**Driverless parcel-locker delivery vehicle**

**Who needs it, and why**
- Parcel carriers in Chinese cities lack drivers for the last few kilometres. The vehicle drives to a street corner, waits, and lets people collect parcels themselves.
- Each order is for one carrier, 50 vehicles a year in all. Later orders may want a different load body on the same running gear.

**Parcels**
- 64 lockers, 600 kg in total.
- Each takes 280 x 130 x 550 mm; a quarter take 280 x 210 x 550 mm.
- Locker floors 0.7 to 1.75 m above the road.
- Doors stay locked without power and resist a thin blade. Staff can open them by key.

**Driving**
- 25 km/h; restarts fully laden on a 20% slope.
- 80 km a day; recharged within 5 hours.
- Turns within 13.5 m between kerbs.
- 100 mm ground clearance, laden.

**Limits**
- 5.8 m long, 1.9 m wide, 2.0 m high, over everything.
- 2,500 kg gross.
- Outdoors, -20 to 45 °C, rain.

**Interfaces**
- AC charging to GB/T 20234.2, 230 V, 32 A.
- Front number plate 440 x 140 mm, GA 36.

**Safety and service**
- A stop that people outside can reach, and a remote one.
- No single electrical fault may take away all braking.
- A damaged locker door is changed in the yard within 30 minutes.

**Cost**
- Build cost 260,000 yuan, without driving computer and sensors.
- Tooling 500,000 yuan for the whole vehicle.

**Maker**
- A special-vehicle builder with machining, sheet and tube work, welding, woodwork, plastics, composites, printing and paint. Castings, forgings, mouldings, extrusions, rubber, electronics and vehicle components come from suppliers.

The designer's answer:

## Loads from the street

Empty mass is estimated at 1,600 kg, so the laden vehicle weighs 2,200 kg. I size for 5 kN on a front wheel and 6 kN on a rear one, and three times that over potholes. The unladen tail stands high, so I check locker heights there.

## Sixty-four doors within reach

| Choice | Alternative | Why it loses |
|---|---|---|
| Lockers on both sides, four rows | All on one side, four rows | 16 columns x 368 mm = 5.9 m of doors alone; limit 5.8 m |
| | Five rows | The fifth floor would be at about 1.75 m, with no margin |
| Own low frame, deck at 800 mm | Bought truck chassis, deck near 1.0 m | Roof at 2.01 m, top floor at 1.78 m; both too high |
| Separate locker module | Body and frame in one | A different body would mean a new frame |
| Motor fixed to the frame | Solid driven axle | About 70 kg more unsprung mass, and 320 V cables that move with every bump |
| Vacuum-formed skin | Hand-laid glass fibre | 22 pieces x 50 = 1,100 lay-ups a year |
| | Injection moulding | Metre-long moulds would use up the tooling money |

Two 650 mm banks stand back to back with a 250 mm cable aisle, which makes the module 1,550 mm wide. Each side has four banks of eight doors round a 700 mm terminal panel.

## A flat deck over the battery

The battery lies between the axles, the power electronics hang above it, and the deck closes the stack. Two folded channels, 160 x 60 x 4 mm, carry everything. With 2,000 kg spread between the axles only, the moment is 2,000 x 9.81 x 2.85 / 8 = 7.0 kN m. Through the bolt holes, the pair has about 85,700 mm³ of section modulus: 82 MPa, or 204 MPa at 2.5 times, against 235. Three times on the whole frame would reach 245, but the wheels do not all hit a pothole at once. Each rail is three 1,640 mm lengths, with doublers at the seams.

The 2 mm deck is aluminium: over 6.6 m² it saves about 68 kg against steel.

The module drops over a 24 mm pin in front and between guide rails at the tail. Six M16 bolts hold it, and one plug in a floating socket connects it. Another body needs only the same points.

## Wheels, drive and steering

**Suspension.** Double wishbones in front leave room to steer; trailing arms behind leave the middle to the drive unit. The stub that carries a rear wheel sees 6,000 N x 150 mm / 26,100 mm³ = 34 MPa, or 103 at three times. All corners share one hub cartridge with a bought 39 x 72 x 37 bearing. Tyres are rated at 690 kg; a laden rear wheel carries 615.

**Drive.** A 20% slope needs 4.23 kN plus 0.32 kN of rolling drag, so 4.55 kN x 0.3 m = 1,365 N m. The bought axle gives 180 x 10 x 0.95 = 1,710 N m at peak and about 700 lasting. Half of the peak puts roughly 390 MPa of shear into the splined stub's 22.3 mm root, so the half-shafts must be hardened.

**Steering.** Turning a standing tyre takes an estimated 145 N m. At full lock the rack works on levers of about 67 and 133 mm, so it needs 3.3 kN; it gives 4 lasting and 8 at peak. Its 67 mm stroke turns the outer wheel 29°.

## Doors that resist a thin blade

Four doors share a hidden 5 mm rod, which draws up through the roof. To change a door, open all four, pull the plug and push the rod up. The spring in a solenoid latch throws its bolt through the striker, 3.5 mm past its far face. A steel nose covers the bolt across the door gap, so a blade cannot reach its bevel. Behind the key-locked strip, each latch can be pushed back by hand. A 10 N leaf spring sets the released door ajar.

## A skin that grows

ABS moves more than steel. From 20 to -20 °C, the farthest sill bracket moves 1,420 x 6.8e-5 x 40 = 3.9 mm. Each flank panel is therefore clamped at one outrigger and slides on shoulder screws at the others, with 6.5 mm free each way.

## Pieces and processes

| Pieces | Material | Process and what it asks |
|---|---|---|
| Rails, bulkheads, outriggers, trays | S235, 2.5 to 4 mm | Laser, press brake; straight folds |
| Bearers, module frame, nose-rack posts | S235 box tube | Sawn square, welded |
| Wishbones, hub carriers, trailing arms | S355 | Laser-cut plate or sawn tube, welded |
| Steering arms, upper lugs | S355, 20 mm | Laser; ball-stud cones milled |
| Hubs; housings | 42CrMo4; C45 | Turned, drilled; hub splines broached |
| Locker banks | DC01, 0.8 to 2 mm | Laser, brake, spot welds |
| Doors | S355, 1.2 mm | Laser, brake, powder coat |
| Deck, roof, end walls | 5052, 1.5 to 2 mm | Laser-cut flat, bonded |
| Surround bars, panel brackets | 6063-T6 | Sawn stock |
| Skin | ABS, mostly 4 mm; nose 4.5 | Vacuum formed, routed; one draw direction |
| Lenses, dark band | PC, 3 mm | Formed, routed |
| Pods, charge bowl, plinths | PA12 | Printed; no tool |
| Gaskets | Soft EPDM foam | Die cut |

Motor, battery, rack, brakes, dampers, wheels, latches, screens and sensors are bought.

## Power, cables and stopping

The 25 kWh pack, filled by the charger, feeds the inverter and the 12 V converter. The long orange cables and coolant hoses follow the right rail, signals the left. Brake hoses hang in loops at the wheels.

Two outside buttons, a radio stop and a watchdog open a safety relay. It drops the battery contactors and tells both brake units to brake. The hydraulic booster is fed by the fuse box. The parking brake has its own fuse and earth strap. Each brakes by itself if its stop loop goes dead.

## Building and service

1. Weld and paint the frame; hang arms, steering and drive unit.
2. Bolt up the equipment trays, then the battery.
3. Fit the nose rack and harness, bond on the deck and fit the wheels; test the chassis.
4. Add the nose. Build the module on a side line.
5. Lower the module, bolt it, then hang the skin.

Fuses, fillers and computers sit behind a door in the nose's left flank. Lock boards are reached through roof hatches. The power tray comes down whole once the battery is out.

## Check against the brief

| Target | Verdict |
|---|---|
| 64 lockers, parcel sizes | Met: openings at least 325 mm wide past the open door, 149 mm high (16 are 238), 621 mm deep |
| Payload 600 kg | Rails, rear stubs and tyres hold single loads on paper; weld fatigue to be worked out, the whole load path to be tested |
| Floors 0.7 to 1.75 m | Met: about 0.80 laden in front, 1.58 unladen at the tail |
| Locking | Spring-thrown bolts and key release provided; blade attack to be tested |
| 25 km/h, 20% slope | Met on paper: 30 km/h, 1,710 against 1,365 N m |
| 80 km | To be tested; estimated need 17 of 25 kWh. What the pack still gives at -20 °C is to be worked out |
| Recharge in 5 h | Met on paper above 0 °C: 25 / 6.6 = 3.8 h before losses. Not met in frost: the cells can't be charged then, and the pack needs a heater that isn't in the model yet |
| Turning, 13.5 m | Met: 2 x (2.89 / sin 29° + 0.09) = 12.1 m; on full lock the outer wheel stands 40 mm further forward |
| Clearance 100 mm | No margin: about 120 laden under the front axle bulkheads and valances, less some 20 as the tyres flatten. Their lower edges must rise; then to be measured |
| Size | Met: 5.23 m over lidar and tail button, 1.71 wide over camera pods or about 1.75 over the tyres on full lock, 1.81 high at the unladen tail |
| Gross 2,500 kg | 2,200 estimated; to be weighed |
| -20 to 45 °C, rain | Flank panels are free to move; bonded nose and fascia, and sealing, to be tested |
| Charging, number plate | Charging met: GB/T 20234.2 inlet, 230 V, 32 A. Plate size met, 440 x 140 mm; it is only bonded, so the holder needs holes for sealed screws |
| Outside and remote stop | Remote provided by the relay's radio, range to be tested; outside not yet, for want of buttons on the right and in front |
| Single brake fault | Two feeds provided, but they join at the backup battery: a short or overvoltage there must be kept from one of them; then to be tested |
| Door change in 30 min | To be tested |
| Other bodies | Met by the module's mounts |
| Costs | Not costed; parts and tooling must be priced against 260,000 and 500,000 yuan before release. Formed skin, folded frame, shared hubs and bought running gear serve them |

Weak spots I do not accept:
- The stop buttons are on the left and the tail, none on the right or in front. Someone caught there could not stop the vehicle, so the right flank and the fascia must each get a button before release. The model still lacks both.
- A ramp that starts abruptly at more than about 12% touches the laden bumper. The brief asks for a restart on a 20% slope and doesn't say how the slope begins, so the bumper's foot must rise, unless the buyer can rule out such ramps; that is still open.

A weak spot I accept:
- On full lock and bump, the front tyre clears its liner by an estimated 19 mm.

design.py (build123d, millimetres) builds the pieces and their assembly, and ends with product, the parts list, where each made piece names the folder of its shop programs. Its other words: bodies: what moves as one, the first standing still; joins: how the copies of a body hold; joints: a tree, each at 0 in the pose drawn; stops: copies that meet at the end of a range; loops: pins that close a linkage; couples: gears, screws, belts and cables; rolls: how it runs on the floor; springs: their two ends; cables: drawn only; order: each copy with the way it comes from, and how far; show: about six seconds of the product at work; along: threaded on before the wire is fixed; carries: the load of its use; yearly: how many are made in a year; spec: the ratings, loads, sizes and flows of such a product; drives: what moves each axis; tools: tool points with their payload; tolerances: datums, sizes and fits that matter, by piece. Part 1 of 5:

FILE: design.py
"""Driverless parcel-locker carrier: by-wire chassis, sensor nose and a module of 64 lockers."""

import contextlib
import functools
import math

from build123d import *


# ---------------------------------------------------------------- main sizes
# Body frame: x forward from the front axle, y to the left, z up.
TYRE_R, TYRE_W = 300, 175
WHEELBASE = 2850
FRONT_Y, REAR_Y = 670, 695  # half tracks
FRONT_Z, REAR_Z = 300, 215  # axle heights; unladen, the rear springs lift the tail
HALF = 775  # half width of the locker module
DECK_Z = 800
MODULE_FRONT, MODULE_REAR = 388, -4018
ROOF_Z = 1692
GAP = 3  # beside the doors, and between body panels
BOND = 0.15  # adhesive line
SIDES = (-1, 1)  # right, left
X, Y, Z = Vector(1, 0, 0), Vector(0, 1, 0), Vector(0, 0, 1)
BASE = (Align.CENTER, Align.CENTER, Align.MIN)
TOP = (Align.CENTER, Align.CENTER, Align.MAX)

RAKE = math.degrees(math.atan2(FRONT_Z - REAR_Z, WHEELBASE))
STANCE = Rot(0, 0, -90) * Pos(0, 0, TYRE_R) * Rot(0, RAKE, 0) * Pos(0, 0, -FRONT_Z)  # body frame to floor: the nose points to -y


def seat(origin, z=Z, x=None):
    """The place of a piece whose own z, and x, point these ways."""
    z = Vector(z)
    return Location(Plane(origin, x_dir=Vector(x) if x is not None else (Y if abs(z.normalized().X) > 0.9 else X - z * (z.X / z.length**2)), z_dir=z))


def outline(points, holes=()):
    """A flat face through (x, y) or (x, y, corner radius) points, less round holes (x, y, d)."""
    with BuildSketch() as sketch:
        with BuildLine():
            Polyline([p[:2] for p in points], close=True)
        make_face()
        for x, y, r in (p for p in points if len(p) > 2 and p[2]):
            fillet(sketch.vertices().sort_by_distance((x, y, 0))[0], r)
        for x, y, d in holes:
            with Locations((x, y)):
                Circle(d / 2, mode=Mode.SUBTRACT)
    face = sketch.sketch.face()
    return face if face.normal_at().Z > 0 else -face


def oblong(x0, x1, y0, y1, r=0):
    return [(x0, y0, r), (x1, y0, r), (x1, y1, r), (x0, y1, r)]


def mirrored(half):
    """Both halves of an outline that is symmetric about x = 0."""
    return [*half, *[(-p[0], *p[1:]) for p in reversed(half) if p[0]]]


def folded(points, t, r=None):
    """The section of a bent sheet, whose metal lies to the left of the line through these points."""
    points, r = [Vector(*p) for p in points], r or t
    ways = [(b - a).normalized() for a, b in zip(points, points[1:])]
    near, far = [], []
    for p, a, b in zip(points, [ways[0], *ways], [*ways, ways[-1]]):
        turn, q = round(a.cross(b).Z, 6), p + Z.cross(a + b) * (t / (1 + a.dot(b)))
        near.append((p.X, p.Y, turn and r + t * (turn > 0)))
        far.append((q.X, q.Y, turn and r + t * (turn < 0)))
    return outline(near + far[::-1])


def grid(dx, dy):
    return [(i * dx / 2, j * dy / 2) for i in SIDES for j in SIDES]


def ring_of(count, r, start=0):
    return [(r * math.cos(a), r * math.sin(a)) for a in (math.radians(start + 360 * k / count) for k in range(count))]


def plate(points, t, holes=(), windows=()):
    """A flat piece, with z = 0 in the middle of its thickness."""
    with BuildPart() as part:
        extrude(outline(points, holes), amount=t / 2, both=True)
        for window in windows:
            extrude(outline(window), amount=t, both=True, mode=Mode.SUBTRACT)
    return part.part


def box_tube(section, length, holes=()):
    """Hollow section (width, height, wall) along z; holes (z, d), or (z, d, x), pass through its height."""
    w, h, wall = section
    with BuildPart() as part:
        with BuildSketch():
            RectangleRounded(w, h, 1.5 * wall)
            RectangleRounded(w - 2 * wall, h - 2 * wall, 0.5 * wall, mode=Mode.SUBTRACT)
        extrude(amount=length / 2, both=True)
        for z, d, *x in holes:
            with Locations(Plane.XZ * Pos(sum(x), z)):
                Cylinder(d / 2, h, mode=Mode.SUBTRACT)
    return part.part


def angle_bar(leg, wall, length, holes=()):
    """Equal angle along z, its heel on the axis; holes (x, z, d) pass through the leg that lies along x."""
    with BuildPart() as part:
        extrude(outline([(0, 0), (leg, 0), (leg, wall), (wall, wall), (wall, leg), (0, leg)]), amount=length / 2, both=True)
        for x, z, d in holes:
            with Locations(Plane.XZ * Pos(x, z)):
                Cylinder(d / 2, 2 * wall, mode=Mode.SUBTRACT)
    return part.part


def block(x0, x1, y0, y1, z0, z1):
    return Solid.make_box(abs(x1 - x0), abs(y1 - y0), abs(z1 - z0), Plane((min(x0, x1), min(y0, y1), min(z0, z1))))


def rod(start, end, d):
    way = Vector(end) - Vector(start)
    return Solid.make_cylinder(d / 2, way.length, Plane(start, z_dir=way))


def turned(profile, holes=()):
    """A round solid about z, from its half section (r, z); holes (x, y, d) run right through."""
    with BuildPart() as part:
        revolve(Plane.XZ * outline(profile), Axis.Z)
        for x, y, d in holes:
            with Locations((x, y)):
                Cylinder(d / 2, 1000, mode=Mode.SUBTRACT)
    return part.part


def sleeve(bore, d, z0, z1):
    return turned(oblong(bore / 2, d / 2, z0, z1))


def other_hand(piece):
    with BuildPart() as part:
        add(piece.mirror(Plane.YZ))
    return part.part


def across(place):
    """The place of a piece's other hand, on the other side of the vehicle."""
    p, flip = Plane(place), lambda v: Vector(v.X, -v.Y, v.Z)
    return seat(flip(p.origin), flip(p.z_dir), -flip(p.x_dir))

# ---------------------------------------------------------------- standard fasteners
HEXAGON = {8: (13, 5.3), 10: (16, 6.4), 12: (18, 7.5), 14: (21, 8.8), 16: (24, 10)}  # ISO 4017: across flats, height; from M12 up, class 10.9
CAP = {4: (7, 3), 5: (8.5, 4), 6: (10, 5), 10: (16, 8)}  # ISO 4762: head, key
CLINCH = {5: (6.4, 8.7, 2), 6: (8.7, 11, 4)}  # self-clinching nuts: shank, body, height
CLINCH_5, CLINCH_6 = CLINCH[5][0], CLINCH[6][0]
PAN = {2.9: (5.5, 2.4), 3: (5.6, 2.4), 4.8: (9.1, 4)}  # ISO 7045 and 7049: head, height
NUT = {10: (16, 8.4, 11.4), 12: (18, 10.8, 14.4), 14: (21, 12.8, 17), 16: (24, 14.8, 19.6), 20: (30, 18, 24)}  # across flats, height, over the insert


def make_screw(head, d, length):
    with BuildPart() as part:
        if head == "hexagon":
            with BuildSketch():
                RegularPolygon(HEXAGON[d][0] / 2, 6, major_radius=False)
            extrude(amount=HEXAGON[d][1])
        elif head == "cap":
            Cylinder(CAP[d][0] / 2, d, align=BASE)
            with BuildSketch(Plane.XY.offset(d)):
                RegularPolygon(CAP[d][1] / 2, 6, major_radius=False)
            extrude(amount=-0.55 * d, mode=Mode.SUBTRACT)
        else:
            Cylinder(PAN[d][0] / 2, PAN[d][1], align=BASE)
            chamfer(part.edges().sort_by(Axis.Z)[-1], 0.3 * d)
            with Locations(Pos(0, 0, PAN[d][1]), Pos(0, 0, PAN[d][1]) * Rot(0, 0, 90)):
                Box(d, 0.22 * d, d, mode=Mode.SUBTRACT)
        Cylinder(d / 2, length, align=TOP)
    return part.part


def make_clinch_nut(d):
    shank, body, height = CLINCH[d]
    return turned([(d / 2, -0.9), (shank / 2, -0.9), (shank / 2, 0), (body / 2, 0), (body / 2, height), (d / 2, height)])


def flanged_hexagon(flats, height, flange, bore=0):
    """flange: its diameter and thickness."""
    with BuildPart() as part:
        with BuildSketch():
            RegularPolygon(flats / 2, 6, major_radius=False)
        extrude(amount=height)
        Cylinder(flange[0] / 2, flange[1], align=BASE)
        if bore:
            Cylinder(bore / 2, height, align=BASE, mode=Mode.SUBTRACT)
    return part.part


def make_weld_nut():
    return flanged_hexagon(17, 10, (21, 1.5), 10)


def make_lock_nut():
    return flanged_hexagon(24, 16, (36, 2), 16)


def make_wheel_nut():
    return flanged_hexagon(19, 15, (26, 3), 12)


def make_earth_stud():
    return flanged_hexagon(13, 16, (18, 4))


def make_nut(d):
    flats, height, over = NUT[d]
    with BuildPart() as part:
        with BuildSketch():
            RegularPolygon(flats / 2, 6, major_radius=False)
        extrude(amount=height)
        Cylinder(0.47 * flats, over, align=BASE)
        Cylinder(d / 2, over, align=BASE, mode=Mode.SUBTRACT)
    return part.part


# ---------------------------------------------------------------- the skin
WALL, NOSE_WALL, LENS = 4, 4.5, 3
NOSE_REAR, NOSE_FOOT = MODULE_FRONT + 5, 590
# Control rows of the nose: height, front, where the flank runs straight, half width, fullness of the plan
NOSE_ROWS = [(860, 1020, 0, 778, 4), (1020, 1020, 0, 778, 4), (1200, 1020, 0, 778, 4), (1440, 1000, 125, 762, 4.2), (1555, 865, 250, 758, 4.6), (1610, 620, 310, 690, 5), (1710, 330, 240, 668, 5)]
NOSE_X = NOSE_ROWS[0][1]
FLANK, FACE = 40, 34  # how far the lower body stands outside the module, and outside the nose's face
SKIRT_Y = HALF + FLANK
SEAM_Z, SILL_Z, SHOULDER_Z = 350, 160, 810
TAIL_R = 45
KICK = (270, 350)  # the shoulder rises to the nose between these
DROP = (65, 27)  # and falls to the nose's face between these plan angles
# Sections (stand-off, height), from the top down: along the module, beside the nose, across its face
UPPER = ([(6, SHOULDER_Z), (28, 765), (FLANK, 728), (FLANK, 300)], [(6, 856), (22, 826), (FLANK, 728), (FLANK, 300)], [(6, 612), (FACE - 1, 556), (FACE, 520), (FACE, 300)])
LAP, LAP_Z = WALL + BOND, 385  # the lower panels step in behind the upper ones
LOWER = tuple([(o - LAP, LAP_Z + 10), (o - LAP, SEAM_Z - 1), (o, SEAM_Z - 14), (o + swell, 272), (tuck, z)] for o, swell, tuck, z in ((FLANK, 5, 15, SILL_Z), (FLANK, 5, 15, SILL_Z), (FACE, 0, 10, 205)))
BUMPER = ([(FACE - LAP, 460), (FACE - LAP, 416), (21, 390), (21, 362), (25, 350), (33, 340), (38, 327), (38, 275), (24, 215), (12, 200)],) * 3
ARCHES = {"front": (10, 298, 369), "rear": (-2835, 255, 355)}  # centre x, z and radius
LIP_W, LIP_H, LIP_LEAN = 35, 2, 1  # the arch lip stands prouder toward its top
WING_X, QUARTER_X, FASCIA_X, BUMPER_X, TAIL_X = -880, -1930, 790, 941, -4040  # upright seams
FLAP_X, FLAP_Z, FLAP_W = -602, 580, 194
SONARS, SONAR_D = [(-365, 590), (-1360, 565), (-2345, 520), (-3370, 525)], 22
LIDAR_X, LIDAR_Z, LIDAR_D, LIDAR_H = 1040, 806, 103, 72
CAMERAS_Z, CAMERA_D, CAMERA_PANE, CAMERA_PANE_R = (930, 1430), 22, (30, 46), 430  # the upper one is a fisheye for traffic lights
COVER_AT, COVER_SIZE = (-291, 507), (58, 54)  # the small cover beside the number plate
BADGE_Z, BADGE_D = 1052, 172
PLATE_W, PLATE_H, PLATE_Z = 440, 140, 482  # number plate to GA 36
ANTENNA_X, ANTENNA_Y, ANTENNA_D, PLINTH_H = 495, 480, 150, 5
STOP_D, STOP_LEFT, STOP_TAIL = 22.5, (-602, 660), (0, 660)
TAIL_LAMP_Y, TAIL_LAMP_Z, TAIL_SONAR_Y, TAIL_SONAR_Z = 600, 620, 450, 520
HEADLAMP_Y, HEADLAMP_Z, HEADLAMP_WINDOW = 505, 745, 36  # a projector behind the foot of each lens
# A door in the nose's left flank opens on the main switch, the fuses, both fillers and the computers
DOORWAY_X, DOORWAY_Z, DOORWAY_LAP, DOORWAY_SCREWS_X, DOOR_CORNER = (440, 720), (895, 1295), 30, (480, 660), 50
DOORWAY_Y, DOORWAY_CUTTER = 752, 125  # a side cutter runs along this line while the shell stands on its rim, and bows the doorway's ends
HATCH_D, SERVICE_HATCH = 260, (-1700, 560)  # in the left service panel, beside the battery's service plug

# Each panel is drawn in the direction that it leaves its tool
RIGHT, FRONT = Plane.XZ, Plane.YZ
REAR = Plane((0, 0, 0), x_dir=-Y, z_dir=-X)
CORNER, QUARTER, ROOF = (Plane((0, 0, 0), x_dir=Z.cross(way), z_dir=way) for way in (X - Y, X * math.tan(math.radians(20)) - Y, X * math.tan(math.radians(24)) + Z))


def blend(rows, t):
    while len(rows) > 1:
        rows = [[a + (b - a) * t for a, b in zip(p, q)] for p, q in zip(rows, rows[1:])]
    return rows[0]


def nose_point(turn, t):
    """turn: round the plan, -90 on the right to 90 on the left; t: up the nose, which is upright below 0."""
    z, front, back, half, n = blend(NOSE_ROWS, max(t, 0))
    c, s = math.cos(math.radians(turn)), math.sin(math.radians(turn))
    r = (abs(c) ** n + abs(s) ** n) ** (-1 / n)
    return Vector(back + (front - back) * c * r, half * s * r, z + 960 * min(t, 0))


def nose_normal(turn, t):
    return (nose_point(turn + 0.01, t) - nose_point(turn - 0.01, t)).cross(nose_point(turn, t + 1e-4) - nose_point(turn, t - 1e-4)).normalized()


@functools.cache
def nose_body(out=0.0):
    """All that lies inside the nose's skin, moved out by so much."""
    rings = []
    for level in (k / 20 for k in range(-7, 21)):
        z, points = nose_point(0, level).Z, []
        for turn in range(-90, 91, 5):
            t = level
            for _ in range(4):
                p = nose_point(turn, t) + nose_normal(turn, t) * out
                t += (z - p.Z) * 1e-3 / (nose_point(turn, t + 1e-3).Z - nose_point(turn, t).Z)
            points.append((p.X, p.Y, z))
        rings.append(Wire([Edge.make_spline(points, parameters=list(range(len(points)))), Edge.make_line(points[-1], points[0])]))
    return Solid.make_loft(rings)


def on_nose(start, way, out=0.0):
    """Where a line from outside meets the nose, with z along the skin's normal."""
    point, normal = min(nose_body(out).faces().sort_by(SortBy.AREA)[-1].find_intersection_points(Axis(start, way)), key=lambda hit: (hit[0] - Vector(start)).length)
    return seat(point, normal if normal.dot(Vector(way)) < 0 else -normal)


def mixed(sections, turn):
    u = min(max((abs(turn) - DROP[1]) / (DROP[0] - DROP[1]), 0), 1)
    return [blend([a, b], u * u * (3 - 2 * u)) for a, b in zip(sections[2], sections[1])]


def shifted(section, out):
    """A section moved outward, run on past both ends and closed level."""
    points = [Vector(*p) for p in section]
    ways = [(b - a).normalized() for a, b in zip(points, points[1:])]
    normals = [Vector(-w.Y, w.X) for w in (ways[0], *ways, ways[-1])]
    points = [points[0] - ways[0] * 24, *points[1:-1], points[-1] + ways[-1] * 24]
    points = [p + (a + b) * (out / (1 + a.dot(b))) for p, a, b in zip(points, normals, normals[1:])]
    return [(points[0].X - 5, 920), *[(p.X, p.Y) for p in points], (points[-1].X - 3, 100)]


def round_nose(turn, off, z):
    p = nose_point(turn, 0) + nose_normal(turn, -0.1) * off
    return Vector(p.X, p.Y, z)


TURNS = range(-69, 70, 3)


@functools.cache
def lower_body(part, out=0.0):
    """All that lies inside the lower body: ruled between its feature lines."""
    sections = {"upper": UPPER, "lower": LOWER, "bumper": BUMPER}[part]
    side, wing, front = shifted(sections[0], out), shifted(sections[1], out), [shifted(mixed(sections, turn), out) for turn in TURNS]
    rings = []
    for k, ((o, z), (wing_o, wing_z)) in enumerate(zip(side, wing)):
        bow = [round_nose(turn, *section[k]) for turn, section in zip(TURNS, front)]
        bow[0].Y, bow[-1].Y = -HALF - wing_o, HALF + wing_o
        edges = [Edge.make_spline(bow, parameters=list(range(len(bow))))]
        for s, end in zip(SIDES, (bow[0], bow[-1])):
            run = [end, (KICK[1], s * (HALF + wing_o), wing_z), (KICK[0], s * (HALF + o), z), (MODULE_REAR, s * (HALF + o), z)]
            arc = [(MODULE_REAR - (TAIL_R + o) * math.sin(a), s * (HALF - TAIL_R + (TAIL_R + o) * math.cos(a)), z) for a in (0, math.pi / 4, math.pi / 2)]
            edges += [*(Edge.make_line(a, b) for a, b in zip(run, run[1:])), Edge.make_three_point_arc(*arc)]
        edges.append(Edge.make_line(arc[2], (arc[2][0], -arc[2][1], z)))
        rings.append(Wire(edges))
    return Solid.make_loft(rings, ruled=True)


def with_lip(arch, out):
    """The upper skirt with the raised lip round a wheel arch."""
    x, z, r = ARCHES[arch]
    rim = r + LIP_W + out * 0.2
    cone = Solid.make_cone(rim + 40, rim, 16, Plane((0, 0, LIP_H + out - 16)))
    lip = Pos(x, -SKIRT_Y, SEAM_Z) * Rot(90 + LIP_LEAN, 0, 0) * Pos(0, z - SEAM_Z, 0) * cone
    return lower_body("upper", out) + (lip & block(x - 500, x + 500, -900, -700, SEAM_Z - 25, 900))


def edge_line(sections, k, view, turns):
    """A feature line of the lower body, as a view sees it."""
    return [tuple(view.to_local_coords(round_nose(turn, *mixed(sections, turn)[k])))[:2] for turn in turns]


def trim(*runs, holes=(), arch=None):
    """A trim outline: points are joined straight, a list of points is a smooth curve."""
    with BuildSketch() as sketch:
        with BuildLine():
            runs = [run if isinstance(run, list) else [run] for run in runs]
            for run, following in zip(runs, runs[1:] + runs[:1]):
                if len(run) > 1:
                    Spline(*run)
                if math.dist(run[-1], following[0]) > 1e-6:
                    Line(run[-1], following[0])
        make_face()
        for x, y, d in [*holes, *([(*ARCHES[arch][:2], 2 * ARCHES[arch][2])] if arch else [])]:
            with Locations((x, y)):
                Circle(d / 2, mode=Mode.SUBTRACT)
    return sketch.sketch.faces().sort_by(SortBy.AREA)[-1]


def sonar_holes(x0, x1):
    return [(x, z, SONAR_D) for x, z in SONARS if x0 < x < x1]


def wing_trim(flap):
    rear, front = WING_X + GAP / 2, FASCIA_X - GAP
    top = edge_line(UPPER, 0, RIGHT, range(-69, -44, 3))
    face = trim((rear, SEAM_Z + 1), (top[-1][0], SEAM_Z + 1), top[::-1], (KICK[1], UPPER[1][0][1]), (KICK[0], SHOULDER_Z), (rear, SHOULDER_Z), holes=sonar_holes(rear, front) + [(*STOP_LEFT, STOP_D)] * (not flap), arch="front")
    face &= outline(oblong(rear - 9, front, 0, 1000))
    return face - outline(oblong(FLAP_X - FLAP_W / 2, FLAP_X + FLAP_W / 2, FLAP_Z - FLAP_W / 2, FLAP_Z + FLAP_W / 2, 26)) if flap else face


MOUTH = [(-600, SEAM_Z + 1), (-535, 418, 20), (535, 418, 20), (600, SEAM_Z + 1)]  # the fascia's opening over the bumper
BAND_JOINT = (389, 400)  # where the band's three sections meet, below and above
BAND_Z = (616, 732)
BAND_OUTER = [(-239, 1525), (-126, 1497), (-5, 1467), (74, 1441), (135, 1402), (175, 1353), (211, 1265), (242, 1147), (267, 1014), (284, 902), (304, 851), (363, 787), (405, 750), (424, 736)]
BAND_INNER = [(-252, 1410), (-122, 1388), (-36, 1366), (6, 1338), (31, 1294), (48, 1193), (64, 978), (74, 768)]
GUIDE = [(-213, 1423), (-96, 1401), (-16, 1377), (32, 1345), (58, 1289), (74, 1168), (88, 926), (94, 786)]  # the light guide's middle
LAMP = [(136, 989, 4), (251, 963, 4), (256, 928, 4), (180, 945, 4), (191, 845, 10), (301, 768, 10), (348, 766, 10), (404, 724, 4), (315, 723, 10), (150, 821, 10)]


LAMP_FEED, GUIDE_FEED, MIDDLE_FEED, FEED_D = (165, 900), (143, 760), (200, 648), 6.5  # holes for the lights' leads
LAMP_PANEL_T, LAMP_PANEL_END = 1, 305  # the lit sheet under a lens ends short of the projector


def band_foot(up):
    return [(u, z + up) for u, z in edge_line(UPPER, 0, CORNER, (-48, -45, -42, -39, -36, -33, -30, -27.3))]


def guide_trim(half=8):
    foot = lambda up: band_foot(36 + up)[1:]
    edge = lambda s: [tuple(Vector(*p) + Vector(-(b[1] - a[1]), b[0] - a[0]).normalized() * s * half)[:2] for p, a, b in zip(GUIDE, [GUIDE[0], *GUIDE], [*GUIDE[1:], GUIDE[-1]])]
    return trim(edge(1)[:-1] + [(GUIDE[-1][0] + half, GUIDE[-1][1] + 6)], foot(half), foot(-half)[::-1], edge(-1)[::-1])


def shell_trim():
    face = outline(oblong(-800, 800, NOSE_FOOT, 1750), [(s * HEADLAMP_Y, HEADLAMP_Z, HEADLAMP_WINDOW) for s in SIDES])
    return face - outline(oblong(-LIDAR_D / 2 - 3, LIDAR_D / 2 + 3, LIDAR_Z - 10, LIDAR_Z + LIDAR_H + 3, 6))


def service_trim(hatch=()):
    return outline(oblong(QUARTER_X + GAP / 2, WING_X - GAP / 2, SEAM_Z + 1, SHOULDER_Z), [*sonar_holes(QUARTER_X, WING_X), *hatch])


def cover_outline(wider=0, higher=0):
    (y, z), w, h = COVER_AT, COVER_SIZE[0] / 2 + wider, COVER_SIZE[1] / 2 + higher
    return outline(oblong(y - w, y + w, z - h, z + h, 8 + higher))


upper = lambda out: lower_body("upper", out)
lower = lambda out: lower_body("lower", out)
bumper = lambda out: lower_body("bumper", out)
OVERLAY = (BOND + LENS, BOND)
# name: (body, outer and inner stand-off, view, floor of the draw, trim outline)
PANELS = {
    "nose shell": (nose_body, (0, -NOSE_WALL), FRONT, NOSE_REAR, shell_trim),
    "nose door": (nose_body, OVERLAY, RIGHT, 600, lambda: outline(oblong(*(at + s * DOORWAY_LAP for span in (DOORWAY_X, DOORWAY_Z) for at, s in zip(span, SIDES)), DOOR_CORNER))),
    "band side": (nose_body, OVERLAY, CORNER, 600, lambda: trim(BAND_OUTER, band_foot(3)[::-1], BAND_INNER[::-1], holes=[(*GUIDE_FEED, FEED_D)]) - outline(LAMP)),
    "band middle": (nose_body, OVERLAY, FRONT, 900, lambda: outline(mirrored(list(zip(BAND_JOINT, BAND_Z))), [(*MIDDLE_FEED, FEED_D)])),
    "lamp panel": (nose_body, (BOND + LAMP_PANEL_T, BOND), CORNER, 600, lambda: Face(outline(LAMP).outer_wire().offset_2d(-2)) & outline(oblong(0, LAMP_PANEL_END, 0, 2000))),
    "lamp lens": (nose_body, tuple(out + BOND + LAMP_PANEL_T for out in OVERLAY), CORNER, 600, lambda: Face(outline(LAMP).outer_wire().offset_2d(-1))),
    "roof pane": (nose_body, OVERLAY, ROOF, 1650, lambda: outline(mirrored([(245, -100, 30), (292, 165, 300), (262, 275, 20)]))),
    "fascia": (upper, (0, -WALL), FRONT, FASCIA_X, lambda: trim((-800, SEAM_Z + 1), (800, SEAM_Z + 1), edge_line(UPPER, 0, FRONT, range(57, -58, -3))) - outline([(-620, 300), *MOUTH, (620, 300)]) - cover_outline()),
    "right wing": (lambda out: with_lip("front", out), (0, -WALL), RIGHT, 600, lambda: wing_trim(True)),
    "left wing": (lambda out: with_lip("front", out), (0, -WALL), RIGHT, 600, lambda: wing_trim(False)),
    "service panel": (upper, (0, -WALL), RIGHT, 600, service_trim),
    "left service panel": (upper, (0, -WALL), RIGHT, 600, lambda: service_trim([(*SERVICE_HATCH, HATCH_D + 1)])),
    "rear quarter": (lambda out: with_lip("rear", out), (0, -WALL), RIGHT, 600, lambda: trim(*[p[:2] for p in oblong(TAIL_X + GAP, QUARTER_X - GAP / 2, SEAM_Z + 1, SHOULDER_Z)], holes=sonar_holes(TAIL_X, QUARTER_X), arch="rear")),
    "sill": (lower, (0, -WALL), RIGHT, 600, lambda: lower_trim(oblong(ARCHES["rear"][0], ARCHES["front"][0], SILL_Z, LAP_Z))),
    "rear valance": (lower, (0, -WALL), RIGHT, 600, lambda: lower_trim([(TAIL_X + GAP, 250), (-3200, SILL_Z + 5), (ARCHES["rear"][0], SILL_Z + 5), (ARCHES["rear"][0], LAP_Z), (TAIL_X + GAP, LAP_Z)])),
    "front valance": (lower, (0, -WALL), QUARTER, 600, lambda: valance_trim()),
    "bumper": (bumper, (0, -WALL), FRONT, BUMPER_X, lambda: outline(mirrored([(640, 200), (640, SEAM_Z - 10), (555, 445, 20)]))),
    "light guide": (nose_body, (2 * BOND + LENS + 1.5, 2 * BOND + LENS), CORNER, 600, guide_trim),
    "middle light guide": (nose_body, (2 * BOND + LENS + 1.5, 2 * BOND + LENS), FRONT, 900, lambda: outline(oblong(-BAND_JOINT[0], BAND_JOINT[0], BAND_Z[0] + 24, BAND_Z[0] + 40))),
    "bumper trim": (upper, (BOND + 2, BOND), FRONT, 900, lambda: outline([(-PLATE_W / 2 - 10, 419), (-535, 419, 20), (-600, SEAM_Z + 2), (-613, SEAM_Z + 2), (-539, 428, 29), (-PLATE_W / 2 - 10, 428)])),
    "valance trim": (lower, (BOND + 2, BOND), QUARTER, 600, lambda: valance_strip()),
    "bumper insert": (bumper, OVERLAY, FRONT, 900, lambda: outline(oblong(-602, -462, 282, 315, 4))),
    "rear fascia": (upper, (0, -WALL), REAR, -TAIL_X, lambda: outline(oblong(-850, 850, SEAM_Z + 1, SHOULDER_Z), [(*STOP_TAIL, STOP_D), *[(s * TAIL_SONAR_Y, TAIL_SONAR_Z, SONAR_D) for s in SIDES], *[(s * TAIL_LAMP_Y, TAIL_LAMP_Z, 30) for s in SIDES]])),
    "rear apron": (lower, (0, -WALL), REAR, -TAIL_X, lambda: outline(oblong(-850, 850, 250, LAP_Z))),
}


def lower_trim(points):
    face = outline(points)
    for x, z, r in ARCHES.values():
        face -= Pos(x, z) * Face(Wire.make_circle(r))
    return face


def valance_trim():
    x, z, r = ARCHES["front"]
    seen = lambda p: tuple(QUARTER.to_local_coords(Vector(p)))[:2]
    arch = [seen((x + math.sqrt(r * r - (h - z) ** 2), -HALF - o, h)) for o, h in ((FLANK, LAP_Z), (FLANK + 5, 272), (15, SILL_Z))]
    foot = edge_line(LOWER, -1, QUARTER, (-66, -60, -54, -48, -44, -41.2))
    end = [seen(round_nose(-40.9, FACE, h)) for h in (272, LAP_Z)]
    return trim(arch, foot, *end)


def valance_strip():
    """The bumper's trim runs on down the valance's front edge."""
    edge = valance_trim().bounding_box().max.X
    return outline(oblong(edge - 8, edge - 1, 284, SEAM_Z - 15))


@functools.cache
def panel_plane(name):
    """The panel's own frame: z along its draw, the origin under its middle."""
    _, _, view, floor, edge = PANELS[name]
    middle = edge().bounding_box().center()
    return Plane(Location(view) * Pos(round(middle.X), round(middle.Y), floor))


def panel_edge(name):
    _, _, view, floor, edge = PANELS[name]
    return panel_plane(name).location.inverse() * Location(view) * Pos(0, 0, floor) * edge()


@functools.cache
def panel(name):
    """A formed panel: the skin's wall, trimmed along the draw."""
    body, (outer, inner), *_ = PANELS[name]
    own = panel_plane(name).location.inverse()
    with BuildPart() as part:
        extrude(panel_edge(name), amount=1000, dir=Z)
        add(own * body(outer), mode=Mode.INTERSECT)
        add(own * body(inner), mode=Mode.SUBTRACT)
    return part.part


def nose_holes(s):
    """Drilled after forming: (place on the skin, diameter) for the leads of the lamp, the light guide and the antenna of one side."""
    feeds = (on_nose(CORNER.from_local_coords((*at, 2000)), -CORNER.z_dir) for at in (LAMP_FEED, GUIDE_FEED))
    places = [*[(seat(feed.position, CORNER.z_dir), FEED_D) for feed in feeds], (on_nose((ANTENNA_X, -ANTENNA_Y, 2000), -Z), 10)]
    return [(across(place) if s > 0 else place, d) for place, d in places]


def camera_places():
    return [seat(place.position, Plane(place).z_dir, Y) for place in (on_nose((2000, 0, z), -X) for z in CAMERAS_Z)]


def middle_feed():
    return on_nose((2000, *MIDDLE_FEED), -X)


def door_screws():
    return [on_nose((x, 2000, z + s * DOORWAY_LAP / 2), -Y) for z, s in zip(DOORWAY_Z, SIDES) for x in DOORWAY_SCREWS_X]


def shell_holes():
    """All of them, in the shell's own frame."""
    own = panel_plane("nose shell").location.inverse()
    return [(own * place, d) for place, d in [*nose_holes(-1), *nose_holes(1), (middle_feed(), FEED_D), *[(place, CAMERA_D) for place in camera_places()], *[(place, 6) for place in door_screws()]]]


def make_nose_shell():
    with BuildPart() as part:
        add(panel("nose shell"))
        with BuildSketch(Plane.XY.offset(DOORWAY_X[0] - NOSE_REAR)):
            with Locations(panel_plane("nose shell").to_local_coords(Vector(NOSE_REAR, DOORWAY_Y + DOORWAY_CUTTER / 2, sum(DOORWAY_Z) / 2))):
                RectangleRounded(2 * DOORWAY_CUTTER, DOORWAY_Z[1] - DOORWAY_Z[0], DOORWAY_CUTTER / 2)
        extrude(amount=DOORWAY_X[1] - DOORWAY_X[0], mode=Mode.SUBTRACT)
        for place, d in shell_holes():
            with Locations(place):
                Cylinder(d / 2, 20, mode=Mode.SUBTRACT)
    return part.part


def door_holes():
    own = across(Location(panel_plane("nose door"))).inverse()
    return [(own * place, 6) for place in door_screws()]


def make_nose_door():
    with BuildPart() as part:
        add(other_hand(panel("nose door")))
        for place, d in door_holes():
            with Locations(place):
                Cylinder(d / 2, 20, mode=Mode.SUBTRACT)
    return part.part


def cover_place():
    return Pos(NOSE_X + FACE, *COVER_AT)


def make_fascia_cover():
    """Flush with the fascia; its two ears are bonded behind it."""
    own = cover_place().inverse()
    with BuildPart() as part:
        for edge, out in ((cover_outline(-1, -1), 0), (cover_outline(12, -1), -LAP)):
            add(own * (Solid.extrude(FRONT.offset(NOSE_X) * edge, X * 100) & upper(out)))
        add(own * upper(-LAP - 2), mode=Mode.SUBTRACT)
    return part.part


def make_band_middle():
    return panel("band middle")


def make_roof_pane():
    return panel("roof pane")


def make_fascia():
    return panel("fascia")


def make_bumper():
    return panel("bumper")


def make_rear_fascia():
    return panel("rear fascia")


def make_rear_apron():
    return panel("rear apron")


def make_right_wing():
    return panel("right wing")


def make_left_wing():
    return other_hand(panel("left wing"))


def make_right_band_side():
    return panel("band side")


def make_left_band_side():
    return other_hand(make_right_band_side())


def make_right_lamp_lens():
    return panel("lamp lens")


def make_left_lamp_lens():
    return other_hand(make_right_lamp_lens())


def make_right_lamp_panel():
    return panel("lamp panel")


def make_left_lamp_panel():
    return other_hand(make_right_lamp_panel())


def make_right_light_guide():
    return panel("light guide")


def make_left_light_guide():
    return other_hand(make_right_light_guide())


def make_middle_light_guide():
    return panel("middle light guide")


def make_right_bumper_trim():
    return panel("bumper trim")


def make_left_bumper_trim():
    return other_hand(make_right_bumper_trim())


def make_right_valance_trim():
    return panel("valance trim")


def make_left_valance_trim():
    return other_hand(make_right_valance_trim())


def make_right_bumper_insert():
    return panel("bumper insert")


def make_left_bumper_insert():
    return other_hand(make_right_bumper_insert())


def make_right_service_panel():
    return panel("service panel")


def make_left_service_panel():
    return other_hand(panel("left service panel"))


def make_right_rear_quarter():
    return panel("rear quarter")


def make_left_rear_quarter():
    return other_hand(make_right_rear_quarter())


def make_right_sill():
    return panel("sill")


def make_left_sill():
    return other_hand(make_right_sill())


def make_right_rear_valance():
    return panel("rear valance")


def make_left_rear_valance():
    return other_hand(make_right_rear_valance())


def make_right_front_valance():
    return panel("front valance")


def make_left_front_valance():
    return other_hand(make_right_front_valance())


# ---------------------------------------------------------------- the frame
RAIL_Y, RAIL_Z, RAIL_H, RAIL_W, RAIL_T, RAIL_L = 380, 598, 160, 60, 4, 1640
RAIL_TOP, RAIL_FRONT = RAIL_Z + RAIL_H, 882
RAIL_REAR = RAIL_FRONT - 3 * RAIL_L
BEARER, DECK_HALF, DECK_T = (60, 40, 3), 748, 2
BEARERS_X = (378, 0, -430, -880, -1930, -2487, -3250, -4008)
DECK_SEAMS = (MODULE_FRONT, BEARERS_X[3], BEARERS_X[5], RAIL_REAR)
OUTRIGGERS_X, SHORT_OUTRIGGER_X, OUTRIGGER_T = (-430, -880, -1930, -2300, -3250, -4008), 352, 3
BRACKET, BRACKET_L, BRACKET_HOLE, BRACKET_CLEAR = (40, 8), 30, 26, 7.5
BRACKETS_Z = (700, 620, 470, 430, 367)
# A side panel is clamped at one outrigger and slides on shoulder screws at the others: from -20 to 45 C it moves 4 mm at most
SHOULDER, SHOULDER_CLEAR = (8, 16), 8.4  # ISO 7379
WING_STAY_TURN, WING_STAY_Z, WING_STAY_T = 53, 560, 6
OUTRIGGER_Y = 802
BULKHEADS_X, BULKHEAD_T, BULKHEAD_HALF, BULKHEAD_Z = (-380, -2335), 4, 640, 160
SILL_Y, TRAY_Z, SILL = 470, 330, (50, 8)  # the battery's sills
TRAY_T, TRAY_FLOOR, TRAY_L, TRAY_X = 2.5, 168, 1560, sum(BULKHEADS_X) / 2
TRAY_BOLTS = [(x, s * (SILL_Y + 28)) for x in (-720, -240, 240, 720) for s in SIDES]
BATTERY, BATTERY_BOLTS = (1500, 900, 190), [(x, s * 410) for x in (-680, 0, 680) for s in SIDES]
SHELF_Z, HANGER_IN = 470, 40  # the equipment trays hang under the rails, each on four bolts near its ends
TRAYS = {"power tray": (-1405, 960), "front tray": (460, 560)}  # middle, length
FRONT_PLATE_Z, RADIATOR_Z, RADIATOR_BOLTS = 230, 520, grid(500, 240)
CRASH_Y, CRASH_Z, CRASH_L, CRASH_TUBE, BUMPER_GUSSET_X = 350, 290, 70, (50, 50, 2), 750
RIB_Z, RIB_T, RIB_X, RIB_Y = 470, 4, 914, 270
LEDGE_T, LEDGE_BOLTS = 8, [(922 + x, y) for x, y in grid(24, 70)]
RACK_X, RACK_Y, RACK_TOP, RACK_TUBE = (445, 805), 350, 1350, (30, 30, 2.5)
FOOT_T, FOOT_BOLTS_X = 6, (500, 740)
ARMS_Z, HOOP_Y, HOOP_T = (1000, 1330), 712, 4
HOOP_X = RACK_X[0] - RACK_TUBE[0] / 2
SHELVES = {"tank shelf": (800, 320, 680), "lower shelf": (930, -380, 585), "middle shelf": (1075, -380, 585), "upper shelf": (1200, -380, 585)}  # z, from y to y
SHELF_T, SHELF_LIP, SHELF_X, SHELF_HALF = 2.5, 30, sum(RACK_X) / 2, (RACK_X[1] - RACK_X[0] - RACK_TUBE[0]) / 2
CAMERA_BODY, CAMERA_BACK, CAMERA_COLLAR, CAMERA_SCREWS, MAST_T = (36, 30), 7, 4, [(s * 11, -15) for s in SIDES], 6  # the cameras stand on the frame, as the lidar does
HEADLAMP_SCREWS = [(s * 18, 0) for s in SIDES]
LINER_R, LINER_T, LINER_Y, LINER_SWEEP, STAY = 378, 1.5, (590, 804), 160, (30, 3)
STAY_LEAN = {"front": 30, "rear": 15}
LINER_RISE = {"front": 35, "rear": 0}  # over the arch's centre; on full lock and full bump the front tyre clears by 19 mm
LOCKS_X, LOCK_Y, LOCK_PLATE, LOCK_HOLE, LOCK_WASHER = (298, -1850, -3928), 685, (100, 8), 22, (17, 50, 3)  # M16, from below into weld nuts
LOCATOR_X, LOCATOR_D, LOCATOR_L, LOCATOR_CONE = MODULE_FRONT - 20, 24, 62, (6, 34)  # it has centred the module 8 mm before plug and socket meet
PLUG_X, GUIDE_X, GUIDE_PLAY, GUIDE_RAIL = 310, -3250, 1, [(0, 0), (30, 0), (30, 4), (14, 30), (8, 30), (0, 12)]
RAIL_LOOM, SIDE_LOOM = (345, 678), (620, 678)  # y, z of the cable ways


def tray_bolts(name):
    middle, length = TRAYS[name]
    return [(middle + x, y) for x, y in grid(length - 2 * HANGER_IN, 2 * RACK_Y)]


def rail(k, holes):
    """The k-th length from the front; its holes pass through both flanges, so that it serves either side."""
    with BuildPart() as part:
        extrude(Plane.YZ * folded([(-RAIL_W, -RAIL_H / 2), (0, -RAIL_H / 2), (0, RAIL_H / 2), (-RAIL_W, RAIL_H / 2)], RAIL_T), amount=RAIL_L / 2, both=True)
        with Locations(*[(x - RAIL_FRONT + (k + 0.5) * RAIL_L, RACK_Y - RAIL_Y) for x in holes]):
            Cylinder(5.5, RAIL_H, mode=Mode.SUBTRACT)
    return part.part


def make_front_rail():
    return rail(0, [*FOOT_BOLTS_X, *(x for x, _ in tray_bolts("front tray")[::2])])


def make_rail():
    return rail(1, [x for x, _ in tray_bolts("power tray")[::2]])


def make_doubler():
    return plate(mirrored([(110, -60), (170, 0, 15), (110, 60)]), RAIL_T)


def make_bearer():
    return box_tube(BEARER, 2 * DECK_HALF)


def bracket_y(z):
    """The bonded face of a skirt bracket; the lower panels lie a lap further in."""
    return SKIRT_Y - LAP * (1 + (z < LAP_Z))


def outrigger(edge, heights):
    return plate([(RAIL_Y, RAIL_Z), *edge, (OUTRIGGER_Y, 725), (DECK_HALF, RAIL_TOP), (RAIL_Y, RAIL_TOP)], OUTRIGGER_T, [(bracket_y(z) - BRACKET_HOLE, z, SHOULDER_CLEAR) for z in heights] + [(y, RAIL_Z + RAIL_H / 2, 80) for y in (480, SIDE_LOOM[0])])


def make_outrigger():
    return outrigger([(700, RAIL_Z, 60), (755, 345, 10), (OUTRIGGER_Y, 345, 10)], BRACKETS_Z)


def make_short_outrigger():
    return outrigger([(OUTRIGGER_Y, 660, 10)], BRACKETS_Z[:1])


def make_rear_stay():
    end = MODULE_REAR - TAIL_R - FLANK + 12
    return plate([(RAIL_REAR + 140, RAIL_Z + 15), (RAIL_REAR + 140, RAIL_TOP - 15), (end + 20, RAIL_TOP - 15), (end, 720), (end, 400, 10), (RAIL_REAR - 4, 400, 10), (RAIL_REAR - 4, RAIL_Z + 15, 8)], OUTRIGGER_T, [(end - 12 + LAP + BRACKET_HOLE, z, BRACKET_CLEAR) for z in BRACKETS_Z[::3]])


def make_panel_bracket():
    """One leg is bonded to a panel, the other tapped M6."""
    return angle_bar(*BRACKET, BRACKET_L, [(BRACKET_HOLE, 0, 6)])


def make_bulkhead():
    """Closes the battery bay; its foot is folded toward the battery."""
    with BuildPart() as part:
        extrude(Plane.YZ * folded([(BULKHEAD_Z, 60), (BULKHEAD_Z, 0), (RAIL_Z, 0)], BULKHEAD_T), amount=BULKHEAD_HALF, both=True)
        extrude(outline(oblong(-400, 400, 270, 520, 50)), amount=10, both=True, mode=Mode.SUBTRACT)
    return part.part


def make_battery_sill():
    return angle_bar(*SILL, BULKHEADS_X[0] - BULKHEADS_X[1], [(y - SILL_Y, x, 8) for x, y in TRAY_BOLTS if y > 0])


def hat(half, depth, flange, t, length, holes):
    """A tray with two flanges turned outward; z = 0 is the top of its floor."""
    section = [(-half - flange, depth - t), (-half, depth - t), (-half, -t), (half, -t), (half, depth - t), (half + flange, depth - t)]
    with BuildPart() as part:
        extrude(Plane.YZ * folded(section, t), amount=length / 2, both=True)
        for x, y, d in holes:
            with Locations((x, y)):
                Cylinder(d / 2, 1000, mode=Mode.SUBTRACT)
    return part.part


def make_battery_tray():
    return hat(SILL_Y - 6, TRAY_Z - TRAY_FLOOR, 56, TRAY_T, TRAY_L, [(*p, 9) for p in TRAY_BOLTS] + [(*p, 12) for p in BATTERY_BOLTS])


def equipment_tray(name):
    middle, length = TRAYS[name]
    return hat(RAIL_Y - RAIL_W, RAIL_Z - SHELF_Z, 46, TRAY_T, length, case_holes(name) + [(x - middle, y, 12) for x, y in tray_bolts(name)])


def make_power_tray():
    return equipment_tray("power tray")


def make_front_tray():
    return equipment_tray("front tray")


def make_front_plate():
    """Ties the rails' ends; carries the radiator, the bumper beam, the headlamps on its ears and the lidar on its lip."""
    top = LIDAR_Z - LEDGE_T
    with BuildPart() as part:
        extrude(Plane.YZ * folded([(FRONT_PLATE_Z, 0), (top, 0), (top, 68)], RAIL_T), amount=RAIL_Y + 20, both=True)
        lamps = [(s * HEADLAMP_Y + y, HEADLAMP_Z + z, d) for s in SIDES for y, z, d in [(0, 0, 14), *[(*p, 5.5) for p in HEADLAMP_SCREWS]]]
        extrude(outline(oblong(-HEADLAMP_Y - 32, HEADLAMP_Y + 32, HEADLAMP_Z - 32, HEADLAMP_Z + 32, 12), lamps), amount=RAIL_T)
        extrude(outline(oblong(-220, 220, RADIATOR_Z - 150, RADIATOR_Z + 150, 30)), amount=10, both=True, mode=Mode.SUBTRACT)
        with Locations(*[(y, RADIATOR_Z + z) for y, z in RADIATOR_BOLTS]):
            Cylinder(CLINCH_6 / 2, 20, mode=Mode.SUBTRACT)
        with Locations(*[Plane.XZ.offset(-top) * Pos(y, x - RAIL_FRONT) for x, y in LEDGE_BOLTS]):
            Cylinder(CLINCH_6 / 2, 20, mode=Mode.SUBTRACT)
    return part.part


def make_bumper_gusset():
    """Leads a knock on the bumper beam up into a rail."""
    foot = CRASH_Z - CRASH_TUBE[1] / 2
    return plate([(RAIL_FRONT, foot), (RAIL_FRONT, RAIL_Z), (BUMPER_GUSSET_X, RAIL_Z), (BUMPER_GUSSET_X, RAIL_Z - 20), (RAIL_FRONT - 30, foot, 10)], BRACKET_T)


def wing_bracket(s):
    """The place of the bracket near a wing's front edge; its tapped leg lies level."""
    turn, inward = s * WING_STAY_TURN, -nose_normal(s * WING_STAY_TURN, -0.1)
    heel = round_nose(turn, mixed(UPPER, turn)[2][0] - LAP - 0.2, WING_STAY_Z + SHOULDER[1] / 2)
    return seat(heel, inward.cross(Z), inward)


def make_wing_stay():
    """Holds a wing's front end sideways; its slot lets the wing grow."""
    x, y, _ = (wing_bracket(1) * Pos(BRACKET_HOLE, 0)).position
    root, half = CRASH_Y + BRACKET_T / 2, SHOULDER_CLEAR / 2
    return plate([(BUMPER_GUSSET_X + 25, root), (RAIL_FRONT - 12, root), (x + 22, y + 14, 12), (x - 22, y + 14, 12)], WING_STAY_T, windows=[oblong(x - 10, x + 10, y - half, y + half, 4)])


def make_crash_box():
    return box_tube(CRASH_TUBE, CRASH_L)


def make_bumper_beam():
    return box_tube(BEARER, 2 * CRASH_Y + 140)


def make_rib_stay():
    return angle_bar(*SILL, 50, [(RIB_X - RAIL_FRONT - RAIL_T, 0, 7)])


def make_liner_stay():
    return angle_bar(*STAY, DECK_HALF - RAIL_Y)


def make_arch_liner():
    with BuildPart() as part:
        revolve(Plane.XZ * outline(oblong(LINER_R, LINER_R + LINER_T, (LINER_Y[0] - LINER_Y[1]) / 2, (LINER_Y[1] - LINER_Y[0]) / 2)), Axis.Z, LINER_SWEEP)
    return part.part


def make_lock_plate():
    half = LOCK_PLATE[0] / 2
    return plate(oblong(-half, half, -half, half, 6), LOCK_PLATE[1], [(0, 0, LOCK_HOLE)])


def locator_section():
    r, (tip, cone) = LOCATOR_D / 2, LOCATOR_CONE
    return [(0, LOCATOR_L), (tip / 2, LOCATOR_L), (r, LOCATOR_L - cone), (r, 0), (0, 0)]


def make_locating_pin():
    """With the guide rails at the tail, it sets the module on the deck."""
    return turned(locator_section())


def deck(k):
    front, rear = DECK_SEAMS[k] - 0.5 * (k > 0), DECK_SEAMS[k + 1] + 0.5
    holes = [(LOCATOR_X, 0, LOCATOR_D + 8), (PLUG_X, 0, 46), *[(PLUG_X, s * 34, 3.8) for s in SIDES]] * (k == 0)
    return plate(oblong(rear, front, -DECK_HALF, DECK_HALF, 3), DECK_T, holes + [(LOCKS_X[k], s * LOCK_Y, LOCK_HOLE) for s in SIDES])


def make_front_deck():
    return deck(0)


def make_middle_deck():
    return deck(1)


def make_rear_deck():
    return deck(2)


def make_guide_rail():
    """Its slope leads the module's keel tube home."""
    with BuildPart() as part:
        extrude(outline(GUIDE_RAIL), amount=500, both=True)
    return part.part


def make_rack_foot():
    return plate(oblong(RACK_X[0] - 25, RACK_X[1] + 25, -25, 25, 5), FOOT_T, [(x, 0, 11) for x in FOOT_BOLTS_X])


def make_rack_post():
    return box_tube(RACK_TUBE, RACK_TOP - RAIL_TOP - FOOT_T)


def make_rack_arm():
    """The screws' heads pass through one wall and bear on the other."""
    with BuildPart() as part:
        add(box_tube(RACK_TUBE, 2 * HOOP_Y + 30, [(s * HOOP_Y, 7) for s in SIDES]))
        for s in SIDES:
            add(rod((0, 0, s * HOOP_Y), (0, RACK_TUBE[1], s * HOOP_Y), 12), mode=Mode.SUBTRACT)
    return part.part


def rack_shelf(name):
    """x points backward and y to the right; a socket reaches the rack's foot bolts through its large holes."""
    _, y0, y1 = SHELVES[name]
    access = [(SHELF_X - x, s * RACK_Y, 30) for x in FOOT_BOLTS_X for s in SIDES]
    with BuildPart() as part:
        extrude(Plane.XZ.offset(y0) * folded([(SHELF_HALF, -SHELF_LIP), (SHELF_HALF, 0), (-SHELF_HALF, 0), (-SHELF_HALF, -SHELF_LIP)], SHELF_T), amount=y1 - y0, dir=-Y)
        for x, y, d in case_holes(name) + access:
            with Locations((x, y)):
                Cylinder(d / 2, 10, mode=Mode.SUBTRACT)
    return part.part


def make_tank_shelf():
    return rack_shelf("tank shelf")


def make_middle_shelf():
    return rack_shelf("middle shelf")


def make_lower_shelf():
    return rack_shelf("lower shelf")


def make_upper_shelf():
    return rack_shelf("upper shelf")


def camera_seats():
    """The cameras' faces, behind their holes in the nose."""
    return [place * Pos(0, 0, -NOSE_WALL - CAMERA_BACK) for place in camera_places()]


def make_camera_mast():
    """Drawn in x and z; it is welded to the lips of three shelves."""
    seen = lambda place, v, depth: tuple((place * Pos(0, v, depth)).position)[::2]
    low, high = ([(*seen(place, s * CAMERA_BODY[0] / 2, -2), 4) for s in SIDES] for place in camera_seats())
    back, spine = SHELF_X + SHELF_HALF, SHELF_X + SHELF_HALF + 80
    edge = [(back, SHELVES["lower shelf"][0] - SHELF_LIP), *low, (spine, 1000, 60), (spine, 1340, 100), *high, (back, 1350, 60)]
    return plate(edge, MAST_T, [(*seen(place, *p), 4.5) for place in camera_seats() for p in CAMERA_SCREWS] + [(back + 40, z, 40) for z in (1000, 1140, 1270)])


# ---------------------------------------------------------------- suspension
PIVOT_L, PIVOT_TUBE_L, PIVOT_OD, PIVOT_BORE, BRACKET_T = 220, 210, 60, 48, 6
BUSH_D, BUSH_L, BUSH_CORE, PIVOT_BOLT = 50, 50, (14.2, 32), (14, 280)  # bonded rubber bushes; the bolt clamps their toothed cores between the brackets
CAM_D, CAM_THROW, CAM_T = 22, 2, 5  # an eccentric in each bracket sets camber, caster and rear toe, each by 1 degree either way
LOWER_PIVOT, UPPER_PIVOT, LOWER_BALL, UPPER_BALL = (250, 185), (340, 415), (600, 185), (570, 415)  # y, z
LOWER_LEAD = 20  # the lower ball stands ahead of the upper one: on the road, 3.3 degrees of caster
LOWER_T, UPPER_T, FLANGE_T, BALL_BOLTS = 15, 10, 12, [(50, s * 42) for s in SIDES]
BALL_D, CUP_R, CUP_OPEN, NECK_D, STUD_SEAT, WEB_T = 35, 24, 53, 18, 28, 12
CONE_D, CONE_TAPER, ARM_T, STUD_THREAD = 20, 1 / 10, 20, 16  # cone 1:10 to DIN 71831, M16 x 1.5
STUD_END = STUD_SEAT + ARM_T + 22
STEER_X, STEER_Z, STEER_BALL_Y, STEER_STROKE, STEER_FEET = -190, LOWER_BALL[1] + 2 * STUD_SEAT + ARM_T, 250, 67, grid(240, 70)
TIE_END, STEER_LOCKS = (-117, 578), (-32, 38)  # Ackermann: the inner wheel turns further, 33 degrees in the mean
LUG_H, LUG_T, LUG_GAP, EYE_D, EYE_CORE = 42, 6, 32, (32, 40), (12.2, 18)

SHOCK_Z = RAIL_TOP - LUG_H
SHOCK_FRONT = Vector(0, 440, SHOCK_Z), Vector(0, 500, LOWER_PIVOT[1] + LOWER_T / 2 + LUG_H)  # upper and lower eye
SHOCK_L = (SHOCK_FRONT[0] - SHOCK_FRONT[1]).length
TRAIL_X, TRAIL_PIVOT_Y, TRAIL_Y, TRAIL_TUBE, TRAIL_L = -2400, 480, 515, (100, 60, 6), 430
TRAIL_EYE_Z = REAR_Z + TRAIL_TUBE[0] / 2 + LUG_H
SHOCK_REAR = Vector(BEARERS_X[5], TRAIL_Y, SHOCK_Z), Vector(BEARERS_X[5] - math.sqrt(SHOCK_L**2 - (SHOCK_Z - TRAIL_EYE_Z) ** 2), TRAIL_Y, TRAIL_EYE_Z)
STUB, STUB_X, PIVOT_BEAM = (50, 80, 6), 97, (100, 60, 4)
TRAIL_NOSE, PIVOT_GUSSET_X, GUSSET_T, GUSSET_PITCH = 45, -2690, 4, 44
PIVOT_BRACKETS_Y = [TRAIL_PIVOT_Y + k * (PIVOT_L + BRACKET_T) / 2 for k in SIDES]  # inner, outer
AXLE_WEB_FOOT, AXLE_WEB_L, AXLE_WEB_LEAN, AXLE_WEB_HOLE = (205, 175), 430, 15, (320, 100)
EAR_W, EAR_TIP, EAR_H = 40, 12, 140  # an axle bulkhead's ears
# Coil-overs, from their unladen length: (rebound, bump), spring seats, spring (outside, wire). The full load takes 18 mm of bump in front, 16 behind
SHOCKS = {"front": ((-45, 45), (-40, -225), (98, 14)), "rear": ((-25, 65), (-40, -260), (100, 16))}
SPRING_TURNS, PISTON = 7, (-290, -310)
# Along each axle, outward from the middle of the tyre
WEB_A, HOUSING_A, BEARING_A, FLANGE_A, HAT_A, DISC_A = -42, -30, -22, (27, 38), 45, (-14, 6)
BEARING, HOUSING_BOLTS, CALIPER_BOLTS, SENSOR_AT = (39, 72, 37), grid(76, 76), [(78, s * 58) for s in SIDES], (-62, 58)
STUDS, PILOT, DISC_D, SPINDLE_D, SPLINE_D, SPLINES = ring_of(5, 114.3 / 2), 67, 256, 22, 25, 12  # PCD 114.3
RIM_R, RIM_HALF = 177.4, 63.5  # 5J x 14
WHEEL_DISC_T, CIRCLIP_R, CIRCLIP_GROOVE = 4, 37.5, 2.65  # DIN 472, 72 x 2.5
AXLE_END, TONE_POCKETS = FLANGE_A[1] + 27, 36
HUB_FILLET, RACE_CORNER = 3, 3.5  # the bearing's inner ring is rounded to clear the hub's fillet


def make_axle_bulkhead():
    """Its ears are welded up the rails' webs, and take the braking couple into them."""
    ear = [(RAIL_Y + EAR_W, RAIL_Z, 100), (RAIL_Y + EAR_TIP, RAIL_Z + EAR_H, 6), (RAIL_Y, RAIL_Z + EAR_H), (RAIL_Y, RAIL_Z, 1.5 * RAIL_T)]
    holes = [(s * y, z + CAM_THROW, CAM_D + 0.2) for y, z in (LOWER_PIVOT, UPPER_PIVOT) for s in SIDES] + [(y, STEER_Z + z, 11) for y, z in STEER_FEET]
    return plate(mirrored([(280, 150, 25), (RAIL_Y - 4, 385, 40), *ear]), BRACKET_T, holes, [oblong(-260, 260, 350, 550, 40)])


def make_axle_web():
    """Boxes the two axle bulkheads against braking; the wheel sensor's lead passes its hole."""
    return plate(oblong(-PIVOT_L / 2, PIVOT_L / 2, 0, AXLE_WEB_L), GUSSET_T, [(0, *AXLE_WEB_HOLE)])


def pivot_bracket(top):
    back = BULKHEADS_X[1] - BULKHEAD_T
    return plate([(back, 175), (back, RAIL_Z), *top, (TRAIL_X - 36, REAR_Z + 20, 30), (TRAIL_X - 36, 175, 30)], BRACKET_T, [(TRAIL_X, REAR_Z + CAM_THROW, CAM_D + 0.2)])


def make_pivot_bracket():
    return pivot_bracket([(TRAIL_X + 30, RAIL_Z)])


def make_pivot_gusset():
    """The inner bracket of a trailing arm; it takes drive, braking and the damper's thrust up into the rail."""
    return pivot_bracket([(PIVOT_GUSSET_X, RAIL_Z), (PIVOT_GUSSET_X, RAIL_Z - 25)])


def make_pivot_beam():
    """Backs the rear bulkhead, and carries the outer brackets."""
    return box_tube(PIVOT_BEAM, 2 * BULKHEAD_HALF)
